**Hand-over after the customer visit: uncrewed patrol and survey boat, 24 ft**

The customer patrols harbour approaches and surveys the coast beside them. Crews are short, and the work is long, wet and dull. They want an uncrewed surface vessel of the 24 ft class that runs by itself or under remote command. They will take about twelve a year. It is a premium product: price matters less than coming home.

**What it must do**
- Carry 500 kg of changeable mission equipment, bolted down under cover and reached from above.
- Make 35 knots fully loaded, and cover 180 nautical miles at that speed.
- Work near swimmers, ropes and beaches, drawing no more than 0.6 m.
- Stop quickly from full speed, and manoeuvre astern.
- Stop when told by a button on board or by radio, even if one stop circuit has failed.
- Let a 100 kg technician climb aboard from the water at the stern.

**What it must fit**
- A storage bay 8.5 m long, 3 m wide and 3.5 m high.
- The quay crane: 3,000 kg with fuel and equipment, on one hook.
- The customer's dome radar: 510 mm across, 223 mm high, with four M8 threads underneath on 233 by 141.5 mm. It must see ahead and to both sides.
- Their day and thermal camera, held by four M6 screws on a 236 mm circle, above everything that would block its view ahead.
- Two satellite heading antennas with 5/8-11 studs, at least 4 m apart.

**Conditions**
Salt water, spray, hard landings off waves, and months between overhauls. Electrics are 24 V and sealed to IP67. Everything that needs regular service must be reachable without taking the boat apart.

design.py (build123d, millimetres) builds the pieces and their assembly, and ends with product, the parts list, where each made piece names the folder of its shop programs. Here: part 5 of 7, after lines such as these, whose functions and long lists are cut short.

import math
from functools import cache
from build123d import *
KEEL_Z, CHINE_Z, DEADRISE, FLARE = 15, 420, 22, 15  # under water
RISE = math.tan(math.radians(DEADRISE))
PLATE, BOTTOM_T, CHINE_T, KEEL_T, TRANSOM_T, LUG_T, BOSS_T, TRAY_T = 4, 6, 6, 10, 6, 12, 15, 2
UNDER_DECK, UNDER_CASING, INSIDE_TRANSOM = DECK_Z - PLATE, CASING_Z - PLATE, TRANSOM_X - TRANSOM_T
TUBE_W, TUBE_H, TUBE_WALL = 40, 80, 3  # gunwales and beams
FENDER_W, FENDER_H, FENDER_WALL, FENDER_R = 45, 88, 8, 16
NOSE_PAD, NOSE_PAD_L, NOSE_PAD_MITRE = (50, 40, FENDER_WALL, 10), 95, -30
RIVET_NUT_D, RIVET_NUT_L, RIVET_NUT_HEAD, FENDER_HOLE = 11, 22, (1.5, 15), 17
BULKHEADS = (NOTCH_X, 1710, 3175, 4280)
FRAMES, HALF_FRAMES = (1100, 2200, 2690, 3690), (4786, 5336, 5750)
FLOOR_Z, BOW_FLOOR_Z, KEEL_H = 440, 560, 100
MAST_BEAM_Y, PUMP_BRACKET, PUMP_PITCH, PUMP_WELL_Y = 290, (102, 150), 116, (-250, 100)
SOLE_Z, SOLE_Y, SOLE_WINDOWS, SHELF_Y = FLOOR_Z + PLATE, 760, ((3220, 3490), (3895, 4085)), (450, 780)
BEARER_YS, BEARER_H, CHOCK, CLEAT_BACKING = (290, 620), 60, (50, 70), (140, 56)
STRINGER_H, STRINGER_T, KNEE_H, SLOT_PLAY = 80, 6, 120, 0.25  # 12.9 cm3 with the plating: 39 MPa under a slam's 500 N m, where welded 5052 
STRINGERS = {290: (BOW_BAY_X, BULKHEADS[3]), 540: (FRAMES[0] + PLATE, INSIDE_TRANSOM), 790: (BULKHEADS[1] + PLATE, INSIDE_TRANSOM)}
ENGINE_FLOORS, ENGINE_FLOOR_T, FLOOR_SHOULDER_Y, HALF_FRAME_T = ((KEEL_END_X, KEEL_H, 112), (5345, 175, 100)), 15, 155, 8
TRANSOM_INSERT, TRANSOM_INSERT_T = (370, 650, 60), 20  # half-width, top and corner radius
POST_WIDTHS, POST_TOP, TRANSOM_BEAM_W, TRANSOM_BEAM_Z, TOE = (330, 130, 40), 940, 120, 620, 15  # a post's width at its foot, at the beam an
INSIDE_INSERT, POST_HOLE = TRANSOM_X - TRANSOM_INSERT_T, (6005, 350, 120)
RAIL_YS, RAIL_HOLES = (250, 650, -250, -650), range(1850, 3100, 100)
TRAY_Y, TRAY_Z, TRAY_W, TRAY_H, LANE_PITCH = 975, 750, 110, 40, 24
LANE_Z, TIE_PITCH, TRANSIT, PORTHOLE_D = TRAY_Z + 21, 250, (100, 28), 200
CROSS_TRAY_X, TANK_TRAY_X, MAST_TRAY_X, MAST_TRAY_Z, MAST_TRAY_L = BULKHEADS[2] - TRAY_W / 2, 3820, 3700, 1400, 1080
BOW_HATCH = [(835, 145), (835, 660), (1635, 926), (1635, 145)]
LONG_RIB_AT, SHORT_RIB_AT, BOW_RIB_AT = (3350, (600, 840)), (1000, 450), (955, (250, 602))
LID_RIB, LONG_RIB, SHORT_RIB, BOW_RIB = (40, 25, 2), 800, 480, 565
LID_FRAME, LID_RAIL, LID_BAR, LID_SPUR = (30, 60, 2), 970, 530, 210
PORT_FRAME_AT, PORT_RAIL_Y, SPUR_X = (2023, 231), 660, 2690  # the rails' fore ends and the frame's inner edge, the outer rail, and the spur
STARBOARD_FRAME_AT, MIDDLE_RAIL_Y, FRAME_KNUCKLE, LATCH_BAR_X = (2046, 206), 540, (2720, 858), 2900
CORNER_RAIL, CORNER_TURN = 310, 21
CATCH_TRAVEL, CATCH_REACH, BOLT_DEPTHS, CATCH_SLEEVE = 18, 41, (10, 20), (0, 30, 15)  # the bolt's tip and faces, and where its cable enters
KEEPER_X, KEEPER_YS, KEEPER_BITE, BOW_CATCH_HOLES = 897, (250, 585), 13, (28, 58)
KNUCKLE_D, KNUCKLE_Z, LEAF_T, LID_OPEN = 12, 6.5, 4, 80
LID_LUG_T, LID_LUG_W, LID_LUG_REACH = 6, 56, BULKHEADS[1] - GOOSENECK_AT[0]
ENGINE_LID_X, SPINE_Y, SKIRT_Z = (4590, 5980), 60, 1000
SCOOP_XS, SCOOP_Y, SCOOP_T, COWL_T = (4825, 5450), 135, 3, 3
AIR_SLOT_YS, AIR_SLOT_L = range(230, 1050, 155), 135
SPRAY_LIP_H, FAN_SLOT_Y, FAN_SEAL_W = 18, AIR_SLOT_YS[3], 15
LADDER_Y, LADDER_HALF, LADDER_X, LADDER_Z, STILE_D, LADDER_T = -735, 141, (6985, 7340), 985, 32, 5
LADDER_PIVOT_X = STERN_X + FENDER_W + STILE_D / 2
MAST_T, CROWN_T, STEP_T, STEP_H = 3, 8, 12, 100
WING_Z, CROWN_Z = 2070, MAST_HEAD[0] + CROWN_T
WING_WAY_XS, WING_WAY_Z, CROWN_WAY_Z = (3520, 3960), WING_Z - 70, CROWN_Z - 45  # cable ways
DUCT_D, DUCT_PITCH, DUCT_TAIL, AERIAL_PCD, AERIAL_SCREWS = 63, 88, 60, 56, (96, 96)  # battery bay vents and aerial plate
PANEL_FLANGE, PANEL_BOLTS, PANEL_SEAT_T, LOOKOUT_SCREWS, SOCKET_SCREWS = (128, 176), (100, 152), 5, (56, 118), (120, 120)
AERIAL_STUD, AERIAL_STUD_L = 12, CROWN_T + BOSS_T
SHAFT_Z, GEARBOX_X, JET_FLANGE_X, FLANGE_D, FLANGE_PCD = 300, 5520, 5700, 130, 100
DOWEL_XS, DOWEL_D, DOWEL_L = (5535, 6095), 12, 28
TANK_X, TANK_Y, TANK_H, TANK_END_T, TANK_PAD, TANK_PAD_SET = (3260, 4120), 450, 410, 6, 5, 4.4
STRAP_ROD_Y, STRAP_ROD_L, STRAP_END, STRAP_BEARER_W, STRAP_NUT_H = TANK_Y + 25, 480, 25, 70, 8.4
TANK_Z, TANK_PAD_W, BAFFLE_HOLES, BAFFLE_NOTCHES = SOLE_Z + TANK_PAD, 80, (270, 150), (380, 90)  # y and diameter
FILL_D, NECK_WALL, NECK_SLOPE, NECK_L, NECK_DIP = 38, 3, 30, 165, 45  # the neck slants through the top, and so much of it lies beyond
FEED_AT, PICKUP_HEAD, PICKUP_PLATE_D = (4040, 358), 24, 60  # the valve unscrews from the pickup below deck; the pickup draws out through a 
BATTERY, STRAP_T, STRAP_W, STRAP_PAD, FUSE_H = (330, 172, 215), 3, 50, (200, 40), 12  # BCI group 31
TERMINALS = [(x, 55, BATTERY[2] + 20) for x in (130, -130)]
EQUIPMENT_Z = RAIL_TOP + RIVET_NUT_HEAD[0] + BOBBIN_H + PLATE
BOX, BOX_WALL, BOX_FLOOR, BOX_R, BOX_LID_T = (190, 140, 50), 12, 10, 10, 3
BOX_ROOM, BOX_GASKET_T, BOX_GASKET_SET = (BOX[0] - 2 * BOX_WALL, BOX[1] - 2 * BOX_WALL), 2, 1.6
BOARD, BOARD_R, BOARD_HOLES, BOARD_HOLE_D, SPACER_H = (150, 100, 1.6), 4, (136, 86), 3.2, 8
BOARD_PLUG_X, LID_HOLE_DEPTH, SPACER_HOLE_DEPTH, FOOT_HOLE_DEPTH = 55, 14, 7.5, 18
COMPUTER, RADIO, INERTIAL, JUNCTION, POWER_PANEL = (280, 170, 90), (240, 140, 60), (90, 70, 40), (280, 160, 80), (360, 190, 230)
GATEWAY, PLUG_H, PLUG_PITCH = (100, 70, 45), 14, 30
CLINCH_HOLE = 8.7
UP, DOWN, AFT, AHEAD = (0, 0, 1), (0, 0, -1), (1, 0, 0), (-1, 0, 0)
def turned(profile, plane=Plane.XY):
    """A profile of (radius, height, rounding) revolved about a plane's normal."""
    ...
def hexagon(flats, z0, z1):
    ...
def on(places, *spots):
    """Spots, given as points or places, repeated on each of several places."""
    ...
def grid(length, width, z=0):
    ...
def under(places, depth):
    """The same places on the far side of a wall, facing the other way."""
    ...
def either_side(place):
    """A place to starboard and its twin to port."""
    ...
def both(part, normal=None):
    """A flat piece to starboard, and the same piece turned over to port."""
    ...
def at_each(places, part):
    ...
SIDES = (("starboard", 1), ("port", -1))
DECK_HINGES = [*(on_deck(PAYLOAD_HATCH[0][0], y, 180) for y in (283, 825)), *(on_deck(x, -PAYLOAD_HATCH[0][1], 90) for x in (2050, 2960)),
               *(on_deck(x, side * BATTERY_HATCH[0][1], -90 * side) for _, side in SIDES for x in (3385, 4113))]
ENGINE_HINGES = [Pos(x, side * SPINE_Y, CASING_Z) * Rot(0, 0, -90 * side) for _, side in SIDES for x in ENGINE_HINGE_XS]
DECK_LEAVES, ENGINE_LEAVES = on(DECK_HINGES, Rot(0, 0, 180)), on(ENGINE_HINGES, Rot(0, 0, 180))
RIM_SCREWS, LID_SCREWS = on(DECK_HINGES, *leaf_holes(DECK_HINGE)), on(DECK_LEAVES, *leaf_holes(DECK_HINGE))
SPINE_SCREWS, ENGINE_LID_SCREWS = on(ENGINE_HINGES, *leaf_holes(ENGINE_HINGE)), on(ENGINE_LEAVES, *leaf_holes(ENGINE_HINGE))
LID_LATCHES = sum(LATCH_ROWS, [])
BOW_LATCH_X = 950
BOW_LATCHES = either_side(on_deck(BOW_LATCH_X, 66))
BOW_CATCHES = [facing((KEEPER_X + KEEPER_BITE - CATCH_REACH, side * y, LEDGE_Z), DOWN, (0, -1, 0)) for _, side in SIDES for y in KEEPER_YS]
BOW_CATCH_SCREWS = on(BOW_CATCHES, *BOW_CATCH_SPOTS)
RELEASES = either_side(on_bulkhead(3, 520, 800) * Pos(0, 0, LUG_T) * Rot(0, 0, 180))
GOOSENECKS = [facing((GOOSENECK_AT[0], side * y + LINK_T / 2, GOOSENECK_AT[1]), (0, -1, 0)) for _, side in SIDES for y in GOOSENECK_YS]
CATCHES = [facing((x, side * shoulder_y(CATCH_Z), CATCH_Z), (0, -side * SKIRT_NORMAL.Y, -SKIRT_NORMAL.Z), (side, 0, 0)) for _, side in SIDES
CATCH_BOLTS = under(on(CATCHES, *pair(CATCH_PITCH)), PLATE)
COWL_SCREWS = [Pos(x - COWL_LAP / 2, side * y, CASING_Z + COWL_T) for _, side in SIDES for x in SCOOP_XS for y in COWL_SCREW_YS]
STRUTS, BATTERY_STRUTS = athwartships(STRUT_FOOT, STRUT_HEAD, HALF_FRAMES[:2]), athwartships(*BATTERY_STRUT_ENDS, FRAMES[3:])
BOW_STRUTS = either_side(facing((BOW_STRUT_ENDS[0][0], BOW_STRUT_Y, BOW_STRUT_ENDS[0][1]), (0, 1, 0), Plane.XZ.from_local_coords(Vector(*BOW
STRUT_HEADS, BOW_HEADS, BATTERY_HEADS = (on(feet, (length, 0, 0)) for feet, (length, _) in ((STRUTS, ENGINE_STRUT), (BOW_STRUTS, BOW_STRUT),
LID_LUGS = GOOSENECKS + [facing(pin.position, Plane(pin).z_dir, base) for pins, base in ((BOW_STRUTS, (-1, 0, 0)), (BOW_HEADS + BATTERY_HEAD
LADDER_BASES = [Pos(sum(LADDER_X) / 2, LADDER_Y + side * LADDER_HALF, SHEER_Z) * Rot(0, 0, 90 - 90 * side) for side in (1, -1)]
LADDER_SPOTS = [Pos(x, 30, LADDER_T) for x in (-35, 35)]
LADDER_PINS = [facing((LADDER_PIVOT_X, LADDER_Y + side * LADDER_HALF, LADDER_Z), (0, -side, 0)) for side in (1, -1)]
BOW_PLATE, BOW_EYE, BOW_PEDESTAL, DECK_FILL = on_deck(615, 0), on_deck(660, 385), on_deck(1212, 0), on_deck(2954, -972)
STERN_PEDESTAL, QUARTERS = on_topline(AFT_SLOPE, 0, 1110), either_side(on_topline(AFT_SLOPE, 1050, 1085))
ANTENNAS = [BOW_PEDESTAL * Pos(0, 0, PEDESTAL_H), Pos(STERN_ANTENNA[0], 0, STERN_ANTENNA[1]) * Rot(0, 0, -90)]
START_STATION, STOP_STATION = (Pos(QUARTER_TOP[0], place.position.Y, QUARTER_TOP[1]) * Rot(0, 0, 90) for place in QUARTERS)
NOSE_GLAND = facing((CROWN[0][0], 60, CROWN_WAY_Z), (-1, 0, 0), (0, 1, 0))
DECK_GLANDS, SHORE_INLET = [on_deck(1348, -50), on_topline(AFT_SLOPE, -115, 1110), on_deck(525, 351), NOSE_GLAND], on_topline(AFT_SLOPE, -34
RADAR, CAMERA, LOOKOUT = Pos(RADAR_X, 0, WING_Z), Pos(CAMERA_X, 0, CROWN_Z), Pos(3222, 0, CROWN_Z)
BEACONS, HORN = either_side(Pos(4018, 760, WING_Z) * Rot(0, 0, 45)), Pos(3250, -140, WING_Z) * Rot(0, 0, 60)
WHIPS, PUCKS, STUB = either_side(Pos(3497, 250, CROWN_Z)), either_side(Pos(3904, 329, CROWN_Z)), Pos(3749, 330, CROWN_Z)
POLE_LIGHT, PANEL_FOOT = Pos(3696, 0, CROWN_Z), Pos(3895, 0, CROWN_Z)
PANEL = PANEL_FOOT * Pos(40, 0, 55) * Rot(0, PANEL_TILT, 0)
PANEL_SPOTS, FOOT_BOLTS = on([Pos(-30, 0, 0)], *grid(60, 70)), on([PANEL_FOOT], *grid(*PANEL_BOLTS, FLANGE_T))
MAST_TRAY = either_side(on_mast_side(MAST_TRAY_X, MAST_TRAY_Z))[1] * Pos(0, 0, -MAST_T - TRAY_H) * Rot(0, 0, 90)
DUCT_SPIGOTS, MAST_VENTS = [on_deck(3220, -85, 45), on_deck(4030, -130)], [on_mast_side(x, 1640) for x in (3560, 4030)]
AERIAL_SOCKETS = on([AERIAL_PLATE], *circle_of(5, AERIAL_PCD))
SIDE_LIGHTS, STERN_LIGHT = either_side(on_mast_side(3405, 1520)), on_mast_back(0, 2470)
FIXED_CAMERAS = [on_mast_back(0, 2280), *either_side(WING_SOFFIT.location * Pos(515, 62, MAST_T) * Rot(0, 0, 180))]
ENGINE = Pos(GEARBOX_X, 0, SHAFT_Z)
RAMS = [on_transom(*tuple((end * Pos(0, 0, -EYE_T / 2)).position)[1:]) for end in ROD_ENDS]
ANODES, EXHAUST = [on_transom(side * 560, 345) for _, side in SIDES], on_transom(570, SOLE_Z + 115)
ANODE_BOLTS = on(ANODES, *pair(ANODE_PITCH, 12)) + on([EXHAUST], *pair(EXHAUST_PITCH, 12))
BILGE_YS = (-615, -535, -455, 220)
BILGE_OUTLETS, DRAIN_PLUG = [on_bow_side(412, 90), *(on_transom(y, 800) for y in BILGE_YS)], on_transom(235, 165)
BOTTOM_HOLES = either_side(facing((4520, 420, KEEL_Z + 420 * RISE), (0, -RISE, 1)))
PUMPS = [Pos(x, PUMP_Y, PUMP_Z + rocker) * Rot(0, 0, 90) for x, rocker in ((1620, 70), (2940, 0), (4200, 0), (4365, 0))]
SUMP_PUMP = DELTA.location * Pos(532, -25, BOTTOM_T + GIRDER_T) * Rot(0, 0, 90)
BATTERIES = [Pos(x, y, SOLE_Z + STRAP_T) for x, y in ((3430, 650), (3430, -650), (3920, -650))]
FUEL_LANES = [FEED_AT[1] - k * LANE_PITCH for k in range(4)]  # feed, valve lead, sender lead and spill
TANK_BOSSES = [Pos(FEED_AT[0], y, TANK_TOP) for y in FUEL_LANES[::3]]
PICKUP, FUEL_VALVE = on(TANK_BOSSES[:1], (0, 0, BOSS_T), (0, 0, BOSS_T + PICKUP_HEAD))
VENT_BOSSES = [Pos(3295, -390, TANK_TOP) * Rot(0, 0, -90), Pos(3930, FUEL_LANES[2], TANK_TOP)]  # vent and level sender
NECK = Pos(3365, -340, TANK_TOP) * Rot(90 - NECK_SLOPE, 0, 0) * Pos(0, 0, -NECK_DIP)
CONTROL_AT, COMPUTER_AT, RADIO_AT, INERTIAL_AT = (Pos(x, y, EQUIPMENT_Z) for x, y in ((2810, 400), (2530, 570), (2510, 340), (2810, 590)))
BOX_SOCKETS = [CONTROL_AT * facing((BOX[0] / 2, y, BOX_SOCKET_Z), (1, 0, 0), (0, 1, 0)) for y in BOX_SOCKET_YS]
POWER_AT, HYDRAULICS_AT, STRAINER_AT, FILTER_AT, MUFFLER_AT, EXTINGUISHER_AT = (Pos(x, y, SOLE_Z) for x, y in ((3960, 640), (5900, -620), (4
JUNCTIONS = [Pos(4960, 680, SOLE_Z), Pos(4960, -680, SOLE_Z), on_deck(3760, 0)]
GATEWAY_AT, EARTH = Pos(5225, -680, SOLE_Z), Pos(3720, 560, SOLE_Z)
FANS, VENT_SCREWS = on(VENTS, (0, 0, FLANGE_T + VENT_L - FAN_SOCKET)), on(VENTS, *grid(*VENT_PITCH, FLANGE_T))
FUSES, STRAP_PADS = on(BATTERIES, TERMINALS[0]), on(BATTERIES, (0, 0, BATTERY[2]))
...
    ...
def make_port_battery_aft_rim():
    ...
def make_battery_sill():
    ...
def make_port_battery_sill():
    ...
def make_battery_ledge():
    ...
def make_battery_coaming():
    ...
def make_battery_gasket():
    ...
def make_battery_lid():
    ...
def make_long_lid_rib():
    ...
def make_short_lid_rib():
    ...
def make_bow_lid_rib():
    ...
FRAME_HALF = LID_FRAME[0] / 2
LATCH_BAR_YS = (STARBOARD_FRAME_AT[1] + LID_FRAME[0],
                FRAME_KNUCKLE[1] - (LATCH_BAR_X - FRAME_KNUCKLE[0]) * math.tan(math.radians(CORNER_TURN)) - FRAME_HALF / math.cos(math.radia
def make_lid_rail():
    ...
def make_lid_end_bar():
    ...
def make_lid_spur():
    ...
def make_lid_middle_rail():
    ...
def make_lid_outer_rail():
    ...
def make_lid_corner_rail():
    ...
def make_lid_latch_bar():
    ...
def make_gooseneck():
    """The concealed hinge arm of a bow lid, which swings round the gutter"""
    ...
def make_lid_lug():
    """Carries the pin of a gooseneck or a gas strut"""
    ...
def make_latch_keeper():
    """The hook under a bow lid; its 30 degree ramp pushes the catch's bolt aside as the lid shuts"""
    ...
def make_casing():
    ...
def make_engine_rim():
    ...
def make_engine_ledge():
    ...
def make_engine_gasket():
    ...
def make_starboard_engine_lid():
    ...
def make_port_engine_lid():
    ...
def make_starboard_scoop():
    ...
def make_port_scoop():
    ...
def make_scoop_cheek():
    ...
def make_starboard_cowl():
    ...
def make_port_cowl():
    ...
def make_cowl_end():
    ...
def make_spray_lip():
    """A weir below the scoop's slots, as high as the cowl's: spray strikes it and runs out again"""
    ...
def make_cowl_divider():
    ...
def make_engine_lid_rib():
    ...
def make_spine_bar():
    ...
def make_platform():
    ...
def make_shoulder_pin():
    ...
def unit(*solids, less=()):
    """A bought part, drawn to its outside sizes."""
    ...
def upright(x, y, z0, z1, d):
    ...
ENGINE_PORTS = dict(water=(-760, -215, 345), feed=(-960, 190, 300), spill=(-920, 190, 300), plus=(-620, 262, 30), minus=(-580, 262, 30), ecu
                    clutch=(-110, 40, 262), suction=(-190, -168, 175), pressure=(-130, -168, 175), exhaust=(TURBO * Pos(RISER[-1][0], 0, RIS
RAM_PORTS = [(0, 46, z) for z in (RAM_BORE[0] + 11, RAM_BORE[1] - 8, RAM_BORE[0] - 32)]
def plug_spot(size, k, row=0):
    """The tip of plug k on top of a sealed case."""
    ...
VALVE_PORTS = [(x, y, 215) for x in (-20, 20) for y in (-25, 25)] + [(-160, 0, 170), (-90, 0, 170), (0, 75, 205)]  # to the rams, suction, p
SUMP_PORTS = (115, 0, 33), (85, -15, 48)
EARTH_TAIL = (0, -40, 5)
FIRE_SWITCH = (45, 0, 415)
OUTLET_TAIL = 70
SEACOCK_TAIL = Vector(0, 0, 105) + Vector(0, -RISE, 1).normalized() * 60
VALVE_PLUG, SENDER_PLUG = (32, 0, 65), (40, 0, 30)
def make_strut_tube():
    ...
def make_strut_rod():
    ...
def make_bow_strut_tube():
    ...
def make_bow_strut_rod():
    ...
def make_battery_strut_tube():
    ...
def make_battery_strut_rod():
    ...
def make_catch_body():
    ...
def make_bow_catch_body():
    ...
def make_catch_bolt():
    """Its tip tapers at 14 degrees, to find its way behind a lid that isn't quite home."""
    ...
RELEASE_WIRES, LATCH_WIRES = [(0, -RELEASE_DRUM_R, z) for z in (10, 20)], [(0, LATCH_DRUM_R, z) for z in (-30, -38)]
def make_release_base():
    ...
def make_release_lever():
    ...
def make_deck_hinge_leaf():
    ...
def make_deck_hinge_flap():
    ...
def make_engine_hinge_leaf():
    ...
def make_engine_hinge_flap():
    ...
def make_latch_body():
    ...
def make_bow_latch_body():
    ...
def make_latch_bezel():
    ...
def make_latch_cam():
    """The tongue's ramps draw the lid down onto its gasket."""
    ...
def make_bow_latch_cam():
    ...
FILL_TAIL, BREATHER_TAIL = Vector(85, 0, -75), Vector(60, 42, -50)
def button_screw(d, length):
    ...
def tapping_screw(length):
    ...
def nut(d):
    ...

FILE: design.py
def make_strap_nut():
    """One locks each rod in its bearer, one draws the strap down."""
    return unit(hexagon(16, 0, STRAP_NUT_H), less=[upright(0, 0, 0, STRAP_NUT_H, 10)])


def make_tie_rod():
    return unit(upright(0, 0, -STRAP_ROD_L, 0, 10))


def make_intake_dowel():
    return unit(upright(0, 0, 0, DOWEL_L, DOWEL_D))


def make_rivet_nut():
    """The bead that setting raises behind the wall is left undrawn"""
    return unit(upright(0, 0, -RIVET_NUT_L, 0, RIVET_NUT_D), upright(0, 0, 0, *RIVET_NUT_HEAD), less=[upright(0, 0, 2 - RIVET_NUT_L, RIVET_NUT_HEAD[0], 8)])


def make_fender_plug():
    return unit(upright(0, 0, -FENDER_WALL, 0, FENDER_HOLE - 0.1))


def clinch_nut():
    return unit(turned([(3, -0.9), (CLINCH_HOLE / 2, -0.9), (CLINCH_HOLE / 2, 0), (5.5, 0), (5.5, 4), (3, 4)]))


# ---------------------------------------------------------------- names, steps and cable runs

def named(name, last, first=1):
    return [f"{name}-{k}" for k in range(first, last + 1)]


def share(name, each, k):
    """The copies that go to lid number k, from 0, when each lid takes so many."""
    return named(name, each * (k + 1), each * k + 1)


def at_places(names, places, every):
    """The copies that stand at some of a piece's places."""
    return [f"{name}-{every.index(place) + 1}" for name in names.split(" + ") for place in places]


def handed(name):
    return [f"Starboard {name}-1", f"Port {name}-1"]


def joined(kind, these, those):
    """Joins copies one to one, or all of them to one."""
    return [[a, b, kind] for a, b in zip(these, [those] * len(these) if isinstance(those, str) else those)]


def xyz(v):
    return [round(c, 5) + 0.0 for c in Vector(v)]


def put(copies, way, travel):
    return {"put": [copies] if isinstance(copies, str) else copies, "from": xyz(way), "travel": travel}


def fit(names, places, travel, first=1, way=1):
    """Steps that bring copies in along the Z axes of their places; the parts of one unit go together."""
    steps = {}
    for k, place in enumerate(places, first):
        steps.setdefault(tuple(xyz(Plane(place).z_dir * way)), []).extend(f"{name}-{k}" for name in names.split(" + "))
    return [put(copies, axis, travel) for axis, copies in steps.items()]


def route(copies, *moves):
    return {"put": [copies] if isinstance(copies, str) else copies, "path": [xyz(move) for move in moves if Vector(move).length > 0.01]}


CLEAR_WAYS = ((900, 1570, 210, 610), (1995, 3020, 200, 770), (3325, 4175, 510, 990), (4630, 5940, 105, 1100))  # under each bay's hatch


def stow(names, places, travel, first=1, sidestep=0, rise=0, aft=0, size=(20, 20), via=None):
    """Steps that lower copies through a hatch, pass them through an inspection hatch if one is named, and bring them home along the Z axes of their places."""
    short = lambda v, low, high: 50 * (math.ceil(max(low - v, 0) / 50) - math.ceil(max(v - high, 0) / 50))
    steps = {}
    for k, place in enumerate(places, first):
        side = -1 if place.position.Y < -1 else 1
        moves = [Plane(place).z_dir * travel, Vector(0, side * sidestep, 0), Vector(0, 0, rise), Vector(aft, 0, 0)]
        if via:
            gap = spot(via, 0, 0, 500) - sum(moves, place.position)
            moves += [Vector(0, gap.Y, 0), Vector(0, 0, gap.Z), Vector(gap.X, 0, 0)]
        at = sum(moves, place.position)
        x0, x1, y0, y1 = CLEAR_WAYS[sum(at.X > x for x in BULKHEADS[1:])]
        moves += [(0, side * short(abs(at.Y), y0 + size[1], y1 - size[1]), 0), (short(at.X, x0 + size[0], x1 - size[0]), 0, 0), (0, 0, round(1400 - at.Z, -2)), (0, side * 1500, 0)]
        steps.setdefault(tuple(tuple(xyz(move)) for move in moves), []).extend(f"{name}-{k}" for name in names.split(" + "))
    return [route(copies, *moves) for moves, copies in steps.items()]


def pin_up(place, **way):
    """Steps that bring a lid's pin and its nut home from below deck."""
    k = PINS.index(place)
    return [*stow("Shoulder pin", [place], 60, k + 1, **way), *stow("Pin nut", [PIN_NUTS[k]], 20, k + 1, **way)]


def round_the_jet(name, places, spread):
    """Steps that bring a flange's screws from astern, wide of the jet."""
    return [route(f"{name}-{k}", (45, 0, 0), (0, spread * place.position.Y, spread * (place.position.Z - SHAFT_Z)), (1200, 0, 0)) for k, place in enumerate(places, 1)]


def from_outboard(copies, travel, rise=0, aft=0):
    return [put(copy, Vector(aft, side, rise).normalized(), travel) for copy, (_, side) in zip(copies, SIDES)]


def hinge(name, on_body, place, axis=(0, 0, 1), **more):
    return {"name": name, "type": "hinge", "on": on_body, "moves": name, "at": xyz(place.position), "axis": xyz((place * Pos(axis)).position - place.position), **more}


def slide(name, on_body, place, axis, **more):
    return {**hinge(name, on_body, place, axis, **more), "type": "slide"}


def pinned(a, b, place):
    return {"between": [a, b], "at": xyz(place.position), "axis": xyz(Plane(place).z_dir)}


def threads(d, places, depth, male=False, pitch=None, start=0):
    pitch = pitch or {3: 0.5, 5: 0.8, 6: 1, 8: 1.25, 10: 1.5, 12: 1.75, 14: 2, 16: 2, 24: 3}[d]
    return [{"male": male, "d": d, "pitch": pitch, "from": xyz(spot(place, 0, 0, -start)), "to": xyz(spot(place, 0, 0, -depth))} for place in places]


def made(material, finish, names):
    return {name: {"folder": name.lower().replace(" ", "_"), "material": material, "finish": finish} for name in names.split(", ")}


def bought(what, finish, grams, **more):
    return {"bought": what, "finish": finish, "grams": grams, **more}


def spot(place, *at):
    return (place * Pos(*at)).position


def lead(d, finish, *corners, body="hull"):
    """A cable or hose through corners, bent at four diameters or as near to that as there is room for."""
    points = [Vector(c) for c in corners]
    ways = [(b - a).normalized() for a, b in zip(points, points[1:])]
    through = [(points[0], ways[0])]
    for k, (a, b) in enumerate(zip(ways, ways[1:]), 1):
        room = min((points[k] - points[j]).length * (0.95 if j in (0, len(ways)) else 0.49) for j in (k - 1, k + 1))
        reach = min(max(4 * d, 30) * math.tan(math.radians(a.get_angle(b)) / 2), room)
        through += [(points[k] - a * reach, a), (points[k] + b * reach, b)] * (reach > 0.5)
    return {"d": d, "finish": finish, "through": [[body, xyz(at), xyz(way)] for at, way in [*through, (points[-1], ways[-1])]]}


def up(at, z):
    """Out of a plug and straight up, or down, to a height."""
    return [at, Vector(at.X, at.Y, z)]


def down(z, at):
    return up(at, z)[::-1]


def lane(side, k, x0, x1):
    """A run along cable tray lane k; power lies to starboard, signals to port."""
    return [Vector(x, side * (TRAY_Y + (k - 1.5) * LANE_PITCH), LANE_Z) for x in (x0, x1)]


def athwart(k, y0, y1):
    """A run along the cross tray, behind the payload hatches, that turns aft into lane k."""
    return [Vector(CROSS_TRAY_X + 5 - 16 * k, y, LANE_Z) for y in (y0, y1)]


def trunk(start, y, side, k, x):
    """From a unit on the equipment tray aft at y, along the cross tray, and by lane k to x."""
    end, last = lane(side, k, x, x)[0], start[-1]
    return [*start, Vector(last.X, y, LANE_Z), *athwart(k, y, end.Y), end]


def over_the_tank(x, y0, y1):
    return [Vector(TANK_TRAY_X + x, y, LOOM_Z) for y in (y0, y1)]


def plugs(place, size):
    return lambda k, row=0: spot(place, plug_spot(size, k, row))


power, computer, radio, inertial = plugs(POWER_AT, POWER_PANEL), plugs(COMPUTER_AT, COMPUTER), plugs(RADIO_AT, RADIO), plugs(INERTIAL_AT, INERTIAL)
aft_power, aft_signal, mast_box = (plugs(place, JUNCTION) for place in JUNCTIONS)
UNIT_LOOM_Z = EQUIPMENT_Z + 150
BLACK, RED, BLUE, HOSE = "black rubber", "#b3261e rubber", "#2456a6 rubber", "#55585c rubber"


def engine_port(name):
    return spot(ENGINE, *ENGINE_PORTS[name])


def from_control(k, z):
    """Out of the control box's socket k, then up."""
    return [spot(BOX_SOCKETS[k], 0, 0, 20), *up(spot(BOX_SOCKETS[k], 0, 0, 70), z)]


def round_the_engine(start, k, y):
    """From the starboard junction box forward, up, and across ahead of the engine to y, as lead k of the loom."""
    x, low, high = 4420 - 16 * k, 900 - 16 * k, 1020
    return [*up(start, low), (4780, 830, low), (x, 830, low), (x, 830, high), Vector(x, y, high)]


def power_cables():
    (start_plus, start_minus), (low_plus, low_minus), (high_plus, high_minus) = ((spot(fuse, 0, 0, FUSE_H), spot(battery, *TERMINALS[1])) for fuse, battery in zip(FUSES, BATTERIES))
    pump = [spot(place, 0, 22, 130) for place in PUMPS]
    to_the_pumps = lambda k: [power(4 + k, -1), *(at + (0, 0, 4.5 - 9 * k) for at in (up(power(4 + k, -1), 830)[1], Vector(3850, 900, 830), *lane(1, 3, 3750, athwart(3, 0, 0)[0].X), athwart(3, 0, 620)[1])),
                              *(at + (0, 0, 27 - 9 * k) for at in athwart(3, 590, 150))]
    starter = [lead(16, colour, *up(power(5 + k, 1), LANE_Z), *lane(1, k, power(5 + k, 1).X, end.X), (end.X, 410, LANE_Z), (end.X, 410, end.Z), end) for k, (colour, end) in enumerate(((RED, engine_port("plus")), (BLACK, engine_port("minus"))))]
    return [lead(16, RED, *up(start_plus, 760), *down(760, power(0, 1))), lead(16, BLACK, *up(start_minus, 800), *down(800, power(1, 1))),
            lead(16, RED, *up(low_plus, 760), *down(760, high_minus)), *starter,
            *(lead(16, colour, *up(post, 780), (post.X, -525, 780), (TANK_TRAY_X + x, -525, 780), *over_the_tank(x, -525, 480), *down(LOOM_Z, plug))
              for colour, post, x, plug in ((RED, high_plus, 30, power(2, -1)), (BLACK, low_minus, 0, power(1, -1)))),
            lead(16, RED, *up(power(7, 1), LANE_Z), *lane(1, 2, power(7, 1).X, aft_power(7, 1).X), *down(LANE_Z, aft_power(7, 1))),
            lead(7, "#7fae2e rubber", spot(EARTH, *EARTH_TAIL), *up(spot(EARTH, *EARTH_TAIL) - (0, 35, 0), 730), *down(730, power(0, 0))),
            lead(12, BLACK, *up(power(8, 1), LANE_Z), *lane(1, 3, power(8, 1).X, 5880), (5880, 700, 1000), spot(SHORE_INLET, 0, 0, -200), spot(SHORE_INLET, 0, 0, -35)),
            *(lead(8, RED, *trunk(start, y, 1, k, power(2 + k, 1).X), *down(LANE_Z, power(2 + k, 1)))
              for k, (start, y) in enumerate(((from_control(3, UNIT_LOOM_Z), 440), (up(radio(6), UNIT_LOOM_Z + 40), 480), (up(computer(7), UNIT_LOOM_Z), 570)))),
            lead(8, RED, *to_the_pumps(0), (2990, 60, LANE_Z + 5), (2990, 60, 1030), (2850, 26, 1030), (1950, 26, 1030), (1850, 26, LOOM_Z), (1780, 12, LOOM_Z), (1650, 12, LOOM_Z), (1650, 12, 900), *down(800, pump[0])),
            lead(8, RED, *to_the_pumps(1), *down(LANE_Z - 5, pump[1])),
            lead(8, RED, *up(power(10, -1), 740), (4140, 500, 740), (4140, 100, 740), *down(740, pump[2])), lead(8, RED, *round_the_engine(aft_power(4, 1), 4, 200), *down(1020, pump[3])),
            lead(8, RED, *up(aft_power(7, -1), 590), (5390, 400, 590), (5390, 150, 560), (5390, 150, 380), (5312, 150, 240), spot(SUMP_PUMP, Vector(SUMP_PORTS[1]) + (60, 0, 0)), spot(SUMP_PUMP, SUMP_PORTS[1])),
            lead(12, RED, *up(power(0, -1), LOOM_Z), *over_the_tank(-35, 480, 20), spot(JUNCTIONS[2], 25, 20, 0)),
            *(lead(d, colour, *loom[:-1], *up(loom[-1], z), (end.X, y, z), *down(z, end))  # supply, and CAN with the stop loops, between the aft junction boxes
              for d, colour, k, y, z, end in ((8, BLUE, 6, -860, 850, aft_signal(5, -1)), (8, RED, 5, -830, 825, aft_signal(4, -1))) for loom in [round_the_engine(aft_power(k, 1), k, y)]),
            *(lead(8, RED, *up(plug, 600), (fan.position.X - 100, fan.position.Y, 600), spot(fan, -100, 0, 80), spot(fan, -56, 0, 80)) for plug, fan in zip((aft_power(7, 0), aft_signal(7, 0)), FANS))]


def signal_cables():
    stations = [lead(6, BLUE, *up(aft_signal(7, side), 700), *([(5150, -560, 880), (5850, 900, 880)] if side > 0 else [(5150, -800, 790), *lane(-1, 1, 5300, 5850)]), spot(quarter, 0, 0, -90), spot(quarter, 0, 0, 12), station.position)
                for (_, side), quarter, station in zip(SIDES, QUARTERS, (START_STATION, STOP_STATION))]
    board = [lead(3, BLUE, spot(socket, 0, 0, -BOX_WALL), *up(spot(socket, 0, 0, BOARD_PLUG_X - BOX[0] / 2), EQUIPMENT_Z + BOX_FLOOR + SPACER_H + BOARD[2])) for socket in BOX_SOCKETS]
    aerials = [lead(5, BLACK, *up(radio(k + 1, 1), LOOM_Z), (radio(k + 1, 1).X, y, LOOM_Z), (3280, y, LOOM_Z), *down(LOOM_Z, spot(AERIAL_SOCKETS[socket], 0, 0, -20)))
               for k, (y, socket) in enumerate(((-36, 3), (-15, 4), (-9, 2), (12, 0), (36, 1)))]
    tank = [lead(6, colour, *round_the_engine(aft_power(k, 1), k, y)[:-2], (4420 - 16 * k, 830, 960), (4420 - 16 * k, y, 960), (4340, y, FUEL_Z), (4200, y, FUEL_Z), plug + (50, 0, 0), plug)
            for k, colour, y, plug in ((0, BLUE, FUEL_LANES[2], spot(VENT_BOSSES[1] * Pos(0, 0, BOSS_T), SENDER_PLUG)), (1, RED, FUEL_LANES[1], spot(FUEL_VALVE, VALVE_PLUG)))]
    fire, gateway = spot(EXTINGUISHER_AT, FIRE_SWITCH), plugs(GATEWAY_AT, GATEWAY)
    return [*(lead(10, BLUE, *trunk(from_control(1 - k, UNIT_LOOM_Z), BOX_SOCKETS[1 - k].position.Y, -1, k, aft_signal(k, -1).X), *down(LANE_Z, aft_signal(k, -1))) for k in (0, 1)), *board, *aerials, *tank,
            lead(6, BLUE, *from_control(2, UNIT_LOOM_Z), (radio(6).X + 40, 365, UNIT_LOOM_Z), *down(UNIT_LOOM_Z, radio(5))),
            *(lead(6, BLUE, *up(a, UNIT_LOOM_Z), *down(UNIT_LOOM_Z, b)) for a, b in ((inertial(0), computer(5)), (radio(0), computer(0)))),
            lead(14, BLUE, *trunk(up(radio(2), UNIT_LOOM_Z), 280, -1, 3, TANK_TRAY_X - 35), (TANK_TRAY_X - 35, -900, LANE_Z + 110), *over_the_tank(-35, -780, -20), spot(JUNCTIONS[2], 25, -20, 0)),
            lead(6, BLACK, *trunk(up(radio(3), UNIT_LOOM_Z), 310, -1, 2, 5900), (5900, -700, 1000), spot(DECK_GLANDS[1], 0, 0, -120), spot(DECK_GLANDS[1], 0, 0, 50), spot(ANTENNAS[1], 60, 0, -40), spot(ANTENNAS[1], 60, 0, 20)),
            lead(6, BLACK, *up(radio(1), HOSE_Z), (2400, -36, LOOM_Z), (1600, -36, LOOM_Z), *down(LOOM_Z, spot(DECK_GLANDS[0], 0, 0, 90)), spot(ANTENNAS[0], 60, 0, -25), spot(ANTENNAS[0], 60, 0, 20)),
            lead(7, BLUE, *up(computer(1), HOSE_Z), (2350, 36, LOOM_Z), (1600, 36, LOOM_Z), *down(LOOM_Z, spot(BOW_PLATE, 0, 0, -30))),
            lead(6, BLUE, *up(aft_power(0), fire.Z), fire), lead(8, BLUE, *up(aft_signal(4, 1), 780), *down(780, engine_port("clutch"))),
            lead(10, BLUE, *up(aft_signal(6, -1), 575), *down(575, gateway(0))), lead(10, BLUE, *up(gateway(1), 660), (5200, -480, 660), *down(660, engine_port("ecu"))),
            lead(8, BLUE, *up(aft_signal(6, 1), 685), *down(685, spot(HYDRAULICS_AT, *VALVE_PORTS[6]))),
            *(lead(6, BLUE, *up(aft_signal(2 + k, 1), 760), *down(760, spot(ram, *RAM_PORTS[2]))) for k, ram in enumerate(RAMS)),
            lead(6, BLUE, *up(aft_signal(0, 1), 820), (4400, 0, 820), *down(820, spot(BOTTOM_HOLES[0], 0, 0, 100)), spot(BOTTOM_HOLES[0], 0, 0, 55)), *stations]

def mast_cables():
    """The leads are tied to the mast's tray in two layers; those of the aerials are coaxial, and pass no junction box."""
    climb = lambda plug, slot, layer, z: [*up(plug, 1260), *(spot(MAST_TRAY, run, 45 - 9 * slot, -4 - 12 * layer) for run in (0, z - 110 - MAST_TRAY_Z))]
    crown, wing, (fore, aft) = CROWN_WAY_Z, WING_WAY_Z, WING_WAY_XS
    aloft = [lead(6, BLACK, *climb(mast_box(k, row), slot, 0, crown), *down(crown - 30, Vector(place.position.X, 0, CROWN_Z + tail)))
             for k, row, slot, place, tail in ((2, 0, 3, CAMERA, 0), (3, 1, 4, POLE_LIGHT, 0), (4, -1, 8, PANEL_FOOT, 62))]
    aerials = [lead(5, BLACK, *climb(spot(socket, 0, 0, 20), slot, 0, crown), (place.position.X, math.copysign(90, place.position.Y), crown), *down(crown, spot(place, 0, 0, tail)))
               for socket, (slot, place, tail) in zip(AERIAL_SOCKETS, ((6, PUCKS[0], 0), (5, STUB, -AERIAL_STUD_L), (2, WHIPS[0], -AERIAL_STUD_L), (0, WHIPS[1], -AERIAL_STUD_L), (7, PUCKS[1], 0)))]
    beacons = [lead(5, BLACK, *climb(mast_box(6, side), 9 - side, 1, wing), (aft, 60 * side, wing), (aft, 450 * side, wing), (4018, 680 * side, WING_Z - 26), *down(WING_Z - 26, place.position))
               for (_, side), place in zip(SIDES, BEACONS)]
    side_cameras = [lead(5, BLACK, *climb(mast_box(1, side), 2 + side, 1, wing), (fore, 60 * side, wing), (fore, 290 * side, wing), (3400, 330 * side, WING_Z - 24), spot(place, 0, 0, -38), place.position)
                    for (_, side), place in zip(SIDES, FIXED_CAMERAS[1:])]
    side_lights = [lead(5, BLACK, *up(mast_box(0, side), 1300), spot(place, 0, 0, -70), place.position) for (_, side), place in zip(SIDES, SIDE_LIGHTS)]
    astern = [lead(5, BLACK, *climb(mast_box(7, row), slot, 0, place.position.Z), spot(place, 0, 0, -70), place.position) for row, slot, place in ((1, 9, STERN_LIGHT), (-1, 10, FIXED_CAMERAS[0]))]
    return [*aloft, *aerials, *beacons, *side_cameras, *side_lights, *astern,
            lead(10, BLACK, *climb(mast_box(3, -1), 5, 1, wing), (fore + 15, 30, wing), (fore + 15, 290, wing), (3330, 290, wing + 15), *down(wing + 15, RADAR.position)),
            lead(5, BLACK, *climb(mast_box(1, 0), 2, 1, wing), (fore - 15, -60, wing), (fore - 15, -280, wing), (3340, -280, wing + 25), *down(wing + 25, HORN.position)),
            lead(5, BLACK, *climb(mast_box(0, 0), 1, 0, crown), (3450, NOSE_GLAND.position.Y, crown), spot(NOSE_GLAND, 0, 0, 45), *down(crown, LOOKOUT.position))]


def pull_cable(drum, wire, sleeves, k):
    """A lined sleeve whose wire is fast to a drum and to the bolt of catch k."""
    through = [point for sleeve in sleeves for point in sleeve["through"]]
    (_, _, out), (_, end, way) = through[0], through[-1]
    return {**sleeves[0], "through": [[drum, xyz(wire), out], *through[:-1], [f"catch {k}", end, way]]}


def catch_cables():
    """Each engine lid's cables cross to it along the hinge, so that they only twist as it opens."""
    cables = []
    for k, catch in enumerate(CATCHES):
        (name, side), j = SIDES[k // 2], k % 2
        wire, spine = RELEASES[k // 2] * Pos(RELEASE_WIRES[j]), side * LANE_PITCH * (1.5 - j)
        x, y, z = catch.position.X, side * (SPINE_Y + 12), UNDER_CASING - 45
        fixed = lead(5, BLACK, spot(wire, 38, 0, 0), spot(wire, 110, 0, 0), (4155 - 12 * j, side * 150, 800), (4155 - 12 * j, spine, PULL_Z), (4500, spine, PULL_Z), (4650, spine, z - 25),
                     (x + 500, spine, z - 25), (x + 500, y + side * 30, z - 25), (x + 430, y, z), (x + 380, y, z))
        moving = lead(5, BLACK, (x + 50, side * 118, z + 20), (x, side * 118, z + 20), (x, side * 1050, z + 20), spot(catch, 0, 90, 15), spot(catch, CATCH_SLEEVE), body=f"{name} engine lid")
        cables.append(pull_cable(f"{name} release", wire.position, [fixed, moving], k + 1))
    for k, catch in enumerate(BOW_CATCHES):
        wire, end, x = BOW_LATCHES[k // 2] * Pos(LATCH_WIRES[k % 2]), spot(catch, CATCH_SLEEVE), 780 - 20 * (k % 2)
        sleeve = lead(5, BLACK, spot(wire, -36, 0, 0), spot(wire, x - BOW_LATCH_X, 0, 0), (x, end.Y, end.Z), end)
        cables.append(pull_cable(f"latch {len(LID_LATCHES) + k // 2 + 1}", wire.position, [sleeve], len(CATCHES) + k + 1))
    return cables


def to_ram(z, port):
    """Down to a ram's port; the aft one is reached under the transom beam."""
    ahead, low = INSIDE_INSERT - TRANSOM_BEAM_W - 50, TRANSOM_BEAM_Z - 18
    return down(z, port) if port.X < ahead else [*down(z, Vector(ahead, port.Y, low)), *down(low, port)]


def hoses():
    """Two stainless clips hold each end of a water, fuel or exhaust hose; they are left undrawn"""
    bow, payload, tank, engine = (spot(place, 0, -15, 155) for place in PUMPS)
    sump = spot(SUMP_PUMP, SUMP_PORTS[0])
    risers = ([*up(payload, LOW_HOSE_Z), (3048, -200, LOW_HOSE_Z), (3048, BILGE_YS[0], LOW_HOSE_Z), (3900, BILGE_YS[0], LOW_HOSE_Z), (4150, BILGE_YS[0], HOSE_Z)],
              [*up(tank, HOSE_Z), (4130, BILGE_YS[1], HOSE_Z)], [*up(engine, HOSE_Z), (engine.X, BILGE_YS[2], HOSE_Z)], [sump, sump + (0, 105, 0), (5350, 195, 420), (5350, BILGE_YS[3], HOSE_Z)])
    overboard = [lead(32, "white rubber", *riser, (5650, y, HOSE_Z), (5950, y, outlet.position.Z), spot(outlet, 0, 0, -OUTLET_TAIL)) for riser, y, outlet in zip(risers, BILGE_YS, BILGE_OUTLETS[1:])]
    overboard.append(lead(32, "white rubber", *up(bow, 400), (1500, 90, 520), (1230, 0, 600), (1230, 0, HOSE_Z), (1230, 620, HOSE_Z), spot(BILGE_OUTLETS[0], 0, 0, -150), spot(BILGE_OUTLETS[0], 0, 0, -OUTLET_TAIL)))
    feed, spill, vent = (spot(boss, 50, 0, 45) for boss in (TANK_BOSSES[0] * Pos(0, 0, PICKUP_HEAD), TANK_BOSSES[1], VENT_BOSSES[0]))
    exhaust, silencer = engine_port("exhaust"), spot(MUFFLER_AT, -160, 0, 115)
    neck, outlet = spot(NECK, 0, 0, NECK_L), spot(MAST_VENTS[1], 0, 0, -DUCT_TAIL / 2)
    return [*overboard, lead(16, HOSE, feed, feed + (30, 0, 0), (4220, feed.Y, FUEL_Z), (4360, feed.Y, FUEL_Z), *down(FUEL_Z, spot(FILTER_AT, -30, 0, 255))), lead(16, HOSE, *up(spot(FILTER_AT, 30, 0, 255), 790), *down(790, engine_port("feed"))),
            lead(16, HOSE, spill, (4360, spill.Y, FUEL_Z), *down(FUEL_Z, engine_port("spill"))),  # feed and spill have a bore of 10; vent (16) and fill (38) fall all the way to the tank
            lead(22, HOSE, vent, vent - (0, 50, 0), spot(VENT_GROMMET, 0, 0, BULKHEADS[2] - vent.X), spot(VENT_GROMMET, 0, 0, 50), spot(DECK_FILL, BREATHER_TAIL + (30, 21, 0)), spot(DECK_FILL, BREATHER_TAIL)),
            lead(48, HOSE, spot(DECK_FILL, FILL_TAIL), spot(DECK_FILL, FILL_TAIL + (20, 0, 0)), spot(FILL_GROMMET, 0, 0, 25), spot(FILL_GROMMET, 0, 0, BULKHEADS[2] - neck.X), spot(NECK, 0, 0, NECK_L + 60), neck),
            lead(68, HOSE, *up(spot(DUCT_SPIGOTS[0], 0, 0, -DUCT_TAIL / 2), SOLE_Z + 80)), lead(68, HOSE, *up(spot(DUCT_SPIGOTS[1], 0, 0, DUCT_TAIL), outlet.Z - 27), outlet),
            *(lead(d, BLACK, *up(engine_port(name), 700), *down(700, spot(HYDRAULICS_AT, *VALVE_PORTS[k]))) for name, d, k in (("suction", 24, 4), ("pressure", 18, 5))),
            lead(38, HOSE, *up(spot(BOTTOM_HOLES[1] * Rot(0, 0, 180), SEACOCK_TAIL), 800), *down(800, spot(STRAINER_AT, 0, -42, 220))), lead(38, HOSE, *up(spot(STRAINER_AT, 0, 42, 220), 860), *down(860, engine_port("water"))),
            lead(100, HOSE, exhaust, silencer - (140, 0, 0), silencer), lead(100, HOSE, spot(MUFFLER_AT, 150, 0, 115), spot(EXHAUST, 0, 0, -55)),
            *(lead(12, BLACK, *up(spot(HYDRAULICS_AT, *VALVE_PORTS[k]), 760 - 15 * k), *to_ram(760 - 15 * k, spot(RAMS[k // 2], *RAM_PORTS[k % 2]))) for k in range(4))]


# The fenders' screws, by the piece that holds their rivet nuts
FENDER_ROWS = {host: [either_side(place * screw)[k] for screw in row] for hosts, place, row in (
    (("Bow gunwale-1", "Port bow gunwale-1"), FENDER_AT, BOW_ROW), (named("Aft gunwale", 2), SIDE_FENDER_AT, SIDE_ROW), (handed("side"), NOSE_PADS[0], NOSE_ROW),
    *zip((named("Quarter tube", 2), named("Corner tube", 2), ["Stern tube-1"]), PLATFORM_FENDERS, PLATFORM_ROWS)) for k, host in enumerate(hosts)}
FENDER_NUTS = sum(FENDER_ROWS.values(), [])
FENDER_PLUGS = [plug for host, row in FENDER_ROWS.items() for plug in on(row, (0, 0, NOSE_PAD[0] if host in handed("side") else FENDER_W))]
SCOOPS = [Pos(x - SCOOP_XS[0], 0, 0) for x in SCOOP_XS]
RIB_Z = UNDER_DECK - LID_RIB[1] / 2
LONG_RIBS = [Pos(LONG_RIB_AT[0], side * y, RIB_Z) for _, side in SIDES for y in LONG_RIB_AT[1]]
FRAME_AT = Pos(0, 0, UNDER_DECK - LID_FRAME[1] / 2)
STARBOARD_FRAME, PORT_FRAME = FRAME_AT * Pos(STARBOARD_FRAME_AT[0], 0), FRAME_AT * Pos(PORT_FRAME_AT[0], 0) * Rot(180, 0, 0)
LID_RAILS = on([STARBOARD_FRAME], (0, STARBOARD_FRAME_AT[1] + FRAME_HALF)) + on([PORT_FRAME], (0, PORT_FRAME_AT[1] + FRAME_HALF), (0, PORT_RAIL_Y))
# A bow lid's ribs make a frame from its keepers to its hinge arms: one along each side, one in the middle and one across
BOW_RIB_TURN = math.degrees(math.atan2(BOW_HATCH[2][1] - BOW_HATCH[1][1], BOW_HATCH[2][0] - BOW_HATCH[1][0]))
BOW_RIBS = [Pos(BOW_RIB_AT[0], side * y, RIB_Z) * Rot(0, 0, side * turn) for _, side in SIDES for y, turn in zip(BOW_RIB_AT[1], (0, BOW_RIB_TURN))]
SHORT_RIBS = [rib for _, side in SIDES for rib in (Pos(SHORT_RIB_AT[0], side * SHORT_RIB_AT[1], RIB_Z),
                                                   Pos(SHORT_RIB_AT[0] + SHORT_RIB + LID_RIB[0] / 2, side * (BOW_RIB_AT[1][0] + LID_RIB[0] / 2), RIB_Z) * Rot(0, 0, 90 * side))]
DIVIDERS = [Pos(SCOOP_XS[1] - SCOOP_XS[0], (side - 1) * FAN_SLOT_Y + way * AIR_SLOT_YS.step / 2, 0) for _, side in SIDES for way in (-1, 1)]
PINS = [*STRUTS, *STRUT_HEADS, *BATTERY_STRUTS, *GOOSENECKS, *BOW_STRUTS, *BOW_HEADS, *BATTERY_HEADS, *LADDER_PINS]
PIN_NUTS = under(STRUTS, HALF_FRAME_T) + under(STRUT_HEADS + BATTERY_STRUTS, PLATE) + under(LID_LUGS, LID_LUG_T) + under(LADDER_PINS, LADDER_T)
TANK_FACES = [Pos(x, side * BEARER_YS[0], SOLE_Z) * Rot(0, 0, turn) for x, turn in zip(TANK_X, (180, 0)) for _, side in SIDES]
TANK_FACES += [Pos(x, side * TANK_Y, SOLE_Z) * Rot(0, 0, 90 * side) for x in (TANK_X[0] + TANK_PAD_W / 2, TANK_X[1] - TANK_PAD_W / 2) for _, side in SIDES]
CHOCKS = on(TANK_FACES, (TANK_PAD_SET + BOTTOM_T, 0, 0))
AERIAL_BOSSES = under([*WHIPS, STUB], CROWN_T)
STRINGER_KNEES = [Pos(x, side * (y + STRINGER_T / 2), KEEL_Z + (y + STRINGER_T) * RISE + STRINGER_H) * Rot(0, 0, turn)
                  for y in list(STRINGERS)[1:] for _, side in SIDES for x, turn in ((BULKHEADS[3], 180), (BULKHEADS[3] + PLATE, 0))]
SOUNDER, SEA_INLET = under(BOTTOM_HOLES, BOTTOM_T)
HULL_NUTS = [*under(BILGE_OUTLETS[:1], PLATE), *under(BILGE_OUTLETS[1:], TRANSOM_T), *under([DRAIN_PLUG], TRANSOM_INSERT_T), BOTTOM_HOLES[0]]
LADDER = Pos(LADDER_PIVOT_X, LADDER_Y, LADDER_Z)
LADDER_BOLTS = on(LADDER_BASES, *LADDER_SPOTS)
M8_NUTS = under(ANODE_BOLTS, 12 + TRANSOM_T) + under(LADDER_BOLTS, LADDER_T + PLATE)
LATCHES, NAVIGATION_LIGHTS = LID_LATCHES + BOW_LATCHES, [*SIDE_LIGHTS, STERN_LIGHT]
SPACERS = on([CONTROL_AT], *grid(*BOARD_HOLES, BOX_FLOOR))
BOX_LID = CONTROL_AT * Pos(0, 0, BOX[2] + BOX_GASKET_SET)
PANEL_SCREWS = under(on([PANEL], *PANEL_SPOTS), PANEL_SEAT_T)
TAPPERS = [*PUMP_TAPPERS, *SUMP_TAPPERS, *HULL_TAPPERS, *STATION_TAPPERS, *MAST_TAPPERS]

if __name__ == "__main__":
    assembly = Compound(children=[
        Location() * make_keel(),  # Keel-1
        Location() * make_stem_post(),  # Stem post-1
        Location() * make_bow_bulkhead(),  # Bow bulkhead-1
        Location() * make_collision_bulkhead(),  # Collision bulkhead-1
        Location() * make_tank_bulkhead(),  # Tank bulkhead-1
        Location() * make_engine_bulkhead(),  # Engine bulkhead-1
        Location() * make_bow_frame(),  # Bow frame-1
        Location() * make_fore_payload_frame(),  # Fore payload frame-1
        Location() * make_aft_payload_frame(),  # Aft payload frame-1
        Location() * make_tank_frame(),  # Tank frame-1
        Location() * make_transom(),  # Transom-1
        Location() * make_transom_insert(),  # Transom insert-1
        *both(make_transom_post()),  # Transom post
        Location() * make_transom_beam(),  # Transom beam-1
        *[Pos(x, 0, 0) * half for half in both(make_half_frame()) for x in HALF_FRAMES],  # Half frame
        *both(make_inner_stringer()),  # Inner stringer
        *both(make_middle_stringer()),  # Middle stringer
        *both(make_outer_stringer()),  # Outer stringer
        *at_each(STRINGER_KNEES, make_stringer_knee()),  # Stringer knee
        Location() * make_sump_floor(),  # Sump floor-1
        Location() * make_gearbox_floor(),  # Gearbox floor-1
        *both(make_engine_girder()),  # Engine girder
        *both(make_engine_bed()),  # Engine bed
        GUNWALE_AT * make_bow_gunwale(),  # Bow gunwale-1
        GUNWALE_AT * make_port_bow_gunwale(),  # Port bow gunwale-1
        *at_each(AFT_GUNWALES, make_aft_gunwale()),  # Aft gunwale
        Location() * make_starboard_bottom(),  # Starboard bottom-1
        Location() * make_port_bottom(),  # Port bottom-1
        *both(make_aft_bottom()),  # Aft bottom
        Location() * make_starboard_chine(),  # Starboard chine-1
        Location() * make_port_chine(),  # Port chine-1
        *both(make_aft_chine()),  # Aft chine
        Location() * make_starboard_side(),  # Starboard side-1
        Location() * make_port_side(),  # Port side-1
        *both(make_aft_side()),  # Aft side
        Location() * make_starboard_shoulder(),  # Starboard shoulder-1
        Location() * make_port_shoulder(),  # Port shoulder-1
        *both(make_aft_shoulder()),  # Aft shoulder
        Location() * make_starboard_notch_wall(),  # Starboard notch wall-1
        Location() * make_port_notch_wall(),  # Port notch wall-1
        *both(make_prong_top()),  # Prong top
        *both(make_lower_prong_web()),  # Lower prong web
        *both(make_middle_prong_web()),  # Middle prong web
        *both(make_upper_prong_web()),  # Upper prong web
        Location() * make_delta_plate(),  # Delta plate-1
        Location() * make_jet_seat(),  # Jet seat-1
        *at_each([Pos(0, y, FLOOR_Z) for y in RAIL_YS], make_payload_rail()),  # Payload rail
        *both(make_lifting_lug()),  # Lifting lug
        *both(make_stern_lifting_lug()),  # Stern lifting lug
        Location() * make_sole(),  # Sole-1
        *at_each([Pos(0, side * y, 0) for _, side in SIDES for y in BEARER_YS], make_sole_bearer()),  # Sole bearer
        *at_each(CHOCKS, make_tank_chock()),  # Tank chock
        *at_each(CHOCKS, make_chock_face()),  # Chock face
        *at_each(CHOCKS, make_chock_pad()),  # Chock pad
        Location() * make_starboard_shelf(),  # Starboard shelf-1
        Location() * make_port_shelf(),  # Port shelf-1
        *at_each(PUMPS, make_pump_bracket()),  # Pump bracket
        SUMP_PUMP * make_sump_pump_pad(),  # Sump pump pad-1
        *at_each([Pos(BULKHEADS[2] + PLATE, side * TRAY_Y, TRAY_Z) * Rot(180, 0, 0) for _, side in SIDES], make_tank_bay_tray()),  # Tank bay tray
        *at_each([Pos(BULKHEADS[3] + PLATE, side * TRAY_Y, TRAY_Z) * Rot(180, 0, 0) for _, side in SIDES], make_engine_bay_tray()),  # Engine bay tray
        Pos(CROSS_TRAY_X, -TRAY_Y - TRAY_W / 2, TRAY_Z) * Rot(0, 0, 90) * Rot(180, 0, 0) * make_cross_tray(),  # Cross tray-1

        Pos(TANK_TRAY_X, -TANK_Y, UNDER_DECK - TUBE_H - TRAY_H) * Rot(0, 0, 90) * make_tank_tray(),  # Tank tray-1
        Pos(BULKHEADS[1] + PLATE, 0, UNDER_DECK - TUBE_H / 2) * make_deck_beam(),  # Deck beam-1
        *both(Pos(BULKHEADS[2] + PLATE, MAST_BEAM_Y, UNDER_DECK - TUBE_H / 2) * make_mast_beam(), UP),  # Mast beam
        *at_each(SIDE_FOAMS, make_side_foam()),  # Side foam
        *at_each([Pos(BULKHEADS[1] - BOW_FOAM[0] / 2, side * BOW_FOAM_Y, BOW_FLOOR_Z) for _, side in SIDES], make_bow_foam()),  # Bow foam
        Location() * make_deck(),  # Deck-1
        *both(make_bow_rim(), UP),  # Bow rim
        Location() * make_starboard_bow_fore_rim(),  # Starboard bow fore rim-1
        Location() * make_port_bow_fore_rim(),  # Port bow fore rim-1
        Location() * make_starboard_bow_aft_rim(),  # Starboard bow aft rim-1
        Location() * make_port_bow_aft_rim(),  # Port bow aft rim-1
        Location() * make_bow_sill(),  # Bow sill-1
        Location() * make_port_bow_sill(),  # Port bow sill-1
        *both(make_bow_ledge()),  # Bow ledge
        *both(make_bow_coaming(), UP),  # Bow coaming
        *both(make_bow_gasket(), UP),  # Bow gasket
        *both(make_bow_lid()),  # Bow lid
        *both(make_payload_rim(), UP),  # Payload rim
        Location() * make_starboard_payload_fore_rim(),  # Starboard payload fore rim-1
        Location() * make_port_payload_fore_rim(),  # Port payload fore rim-1
        Location() * make_starboard_payload_aft_rim(),  # Starboard payload aft rim-1
        Location() * make_port_payload_aft_rim(),  # Port payload aft rim-1
        Location() * make_payload_sill(),  # Payload sill-1
        Location() * make_port_payload_sill(),  # Port payload sill-1
        *both(make_payload_ledge()),  # Payload ledge
        *both(make_payload_coaming(), UP),  # Payload coaming
        *both(make_payload_gasket(), UP),  # Payload gasket
        Location() * make_starboard_payload_lid(),  # Starboard payload lid-1
        Location() * make_port_payload_lid(),  # Port payload lid-1
        *both(make_battery_rim(), UP),  # Battery rim
        Location() * make_starboard_battery_fore_rim(),  # Starboard battery fore rim-1
        Location() * make_port_battery_fore_rim(),  # Port battery fore rim-1
        Location() * make_starboard_battery_aft_rim(),  # Starboard battery aft rim-1
        Location() * make_port_battery_aft_rim(),  # Port battery aft rim-1
        Location() * make_battery_sill(),  # Battery sill-1
        Location() * make_port_battery_sill(),  # Port battery sill-1
        *both(make_battery_ledge()),  # Battery ledge
        *both(make_battery_coaming(), UP),  # Battery coaming
        *both(make_battery_gasket(), UP),  # Battery gasket
        *both(make_battery_lid()),  # Battery lid
        *at_each(LONG_RIBS, make_long_lid_rib()),  # Long lid rib
        *at_each(SHORT_RIBS, make_short_lid_rib()),  # Short lid rib
        *at_each(BOW_RIBS, make_bow_lid_rib()),  # Bow lid rib
        *at_each(LID_RAILS, make_lid_rail()),  # Lid rail
        *at_each([PORT_FRAME * Pos(x, PORT_FRAME_AT[1]) * Rot(0, 0, 90) for x in (-FRAME_HALF, LID_RAIL + FRAME_HALF)], make_lid_end_bar()),  # Lid end bar
        FRAME_AT * Pos(SPUR_X, -PORT_RAIL_Y - FRAME_HALF) * Rot(0, 0, -90) * make_lid_spur(),  # Lid spur-1
        STARBOARD_FRAME * Pos(0, MIDDLE_RAIL_Y) * make_lid_middle_rail(),  # Lid middle rail-1
        *at_each(on([STARBOARD_FRAME * Pos(0, FRAME_KNUCKLE[1])], Pos(-FRAME_HALF, FRAME_HALF) * Rot(0, 0, -90), Location()), make_lid_outer_rail()),  # Lid outer rail
        FRAME_AT * Pos(*FRAME_KNUCKLE) * Rot(0, 0, -CORNER_TURN) * make_lid_corner_rail(),  # Lid corner rail-1
        FRAME_AT * Pos(LATCH_BAR_X, LATCH_BAR_YS[0]) * Rot(0, 0, 90) * make_lid_latch_bar(),  # Lid latch bar-1
        *at_each(on(GOOSENECKS, (0, 0, 0.2)), make_gooseneck()),  # Gooseneck
        *at_each(LID_LUGS, make_lid_lug()),  # Lid lug
        *at_each([Pos(KEEPER_X, side * y, UNDER_DECK) for _, side in SIDES for y in KEEPER_YS], make_latch_keeper()),  # Latch keeper
        *at_each(LID_LATCHES, make_latch_body()),  # Latch body
        *at_each(BOW_LATCHES, make_bow_latch_body()),  # Bow latch body
        *at_each(LATCHES, make_latch_bezel()),  # Latch bezel
        *at_each(LID_LATCHES, make_latch_cam()),  # Latch cam
        *at_each(BOW_LATCHES, make_bow_latch_cam()),  # Bow latch cam
        *at_each(DECK_HINGES, make_deck_hinge_leaf()),  # Deck hinge leaf
        *at_each(DECK_LEAVES, make_deck_hinge_flap()),  # Deck hinge flap
        *at_each(LID_SCREWS + RIM_SCREWS, button_screw(5, 20)),  # Deck hinge screw
        *at_each(under(LID_SCREWS, LEAF_T + PLATE), nut(5)),  # Deck hinge nut
        Location() * make_casing(),  # Casing-1
        *both(make_engine_rim(), AFT),  # Engine rim
        *both(make_engine_ledge(), AFT),  # Engine ledge
        *both(make_engine_gasket(), AFT),  # Engine gasket
        *both(make_spine_bar()),  # Spine bar
        Location() * make_starboard_engine_lid(),  # Starboard engine lid-1
        Location() * make_port_engine_lid(),  # Port engine lid-1
        *at_each(SCOOPS, make_starboard_scoop()),  # Starboard scoop
        *at_each(SCOOPS, make_port_scoop()),  # Port scoop
        *[place * cheek for cheek in both(make_scoop_cheek()) for place in SCOOPS],  # Scoop cheek
        *at_each(SCOOPS, make_starboard_cowl()),  # Starboard cowl
        *at_each(SCOOPS, make_port_cowl()),  # Port cowl
        *[place * end for end in both(make_cowl_end()) for place in SCOOPS],  # Cowl end
        *at_each(DIVIDERS, make_cowl_divider()),  # Cowl divider
        *at_each(COWL_SCREWS, tapping_screw(13)),  # Cowl screw
        *[place * lip for lip in both(make_spray_lip()) for place in SCOOPS],  # Spray lip
        *[Pos(x, 0, 0) * rib for rib in both(make_engine_lid_rib()) for x in HALF_FRAMES[:2]],  # Engine lid rib
        *at_each(ENGINE_HINGES, make_engine_hinge_leaf()),  # Engine hinge leaf
        *at_each(ENGINE_LEAVES, make_engine_hinge_flap()),  # Engine hinge flap
        *at_each(ENGINE_LID_SCREWS + SPINE_SCREWS, button_screw(6, 16)),  # Engine hinge screw
        *at_each(under(ENGINE_LID_SCREWS, LEAF_T + PLATE), nut(6)),  # Engine hinge nut
        *at_each(CATCHES, make_catch_body()),  # Catch body
        *at_each(BOW_CATCHES, make_bow_catch_body()),  # Bow catch body
        *at_each(CATCHES, make_catch_bolt()),  # Catch bolt
        *at_each(BOW_CATCHES, make_catch_bolt()),  # Bow catch bolt
        *at_each(BOW_CATCH_SCREWS, button_screw(6, 20)),  # Bow catch screw
        *at_each(RELEASES, make_release_base()),  # Release base
        *at_each(RELEASES, make_release_lever()),  # Release lever
        *at_each(RELEASES, make_release_pad()),  # Release pad
        *at_each(CATCH_BOLTS, button_screw(10, 20)),  # Catch screw
        *at_each(STRUTS, make_strut_tube()),  # Strut tube
        *at_each(STRUTS, make_strut_rod()),  # Strut rod
        *at_each(BOW_STRUTS, make_bow_strut_tube()),  # Bow strut tube
        *at_each(BOW_STRUTS, make_bow_strut_rod()),  # Bow strut rod
        *at_each(BATTERY_STRUTS, make_battery_strut_tube()),  # Battery strut tube
        *at_each(BATTERY_STRUTS, make_battery_strut_rod()),  # Battery strut rod
        *at_each(PINS, make_shoulder_pin()),  # Shoulder pin
        *at_each(PIN_NUTS, nut(10)),  # Pin nut
        Location() * make_platform(),  # Platform-1
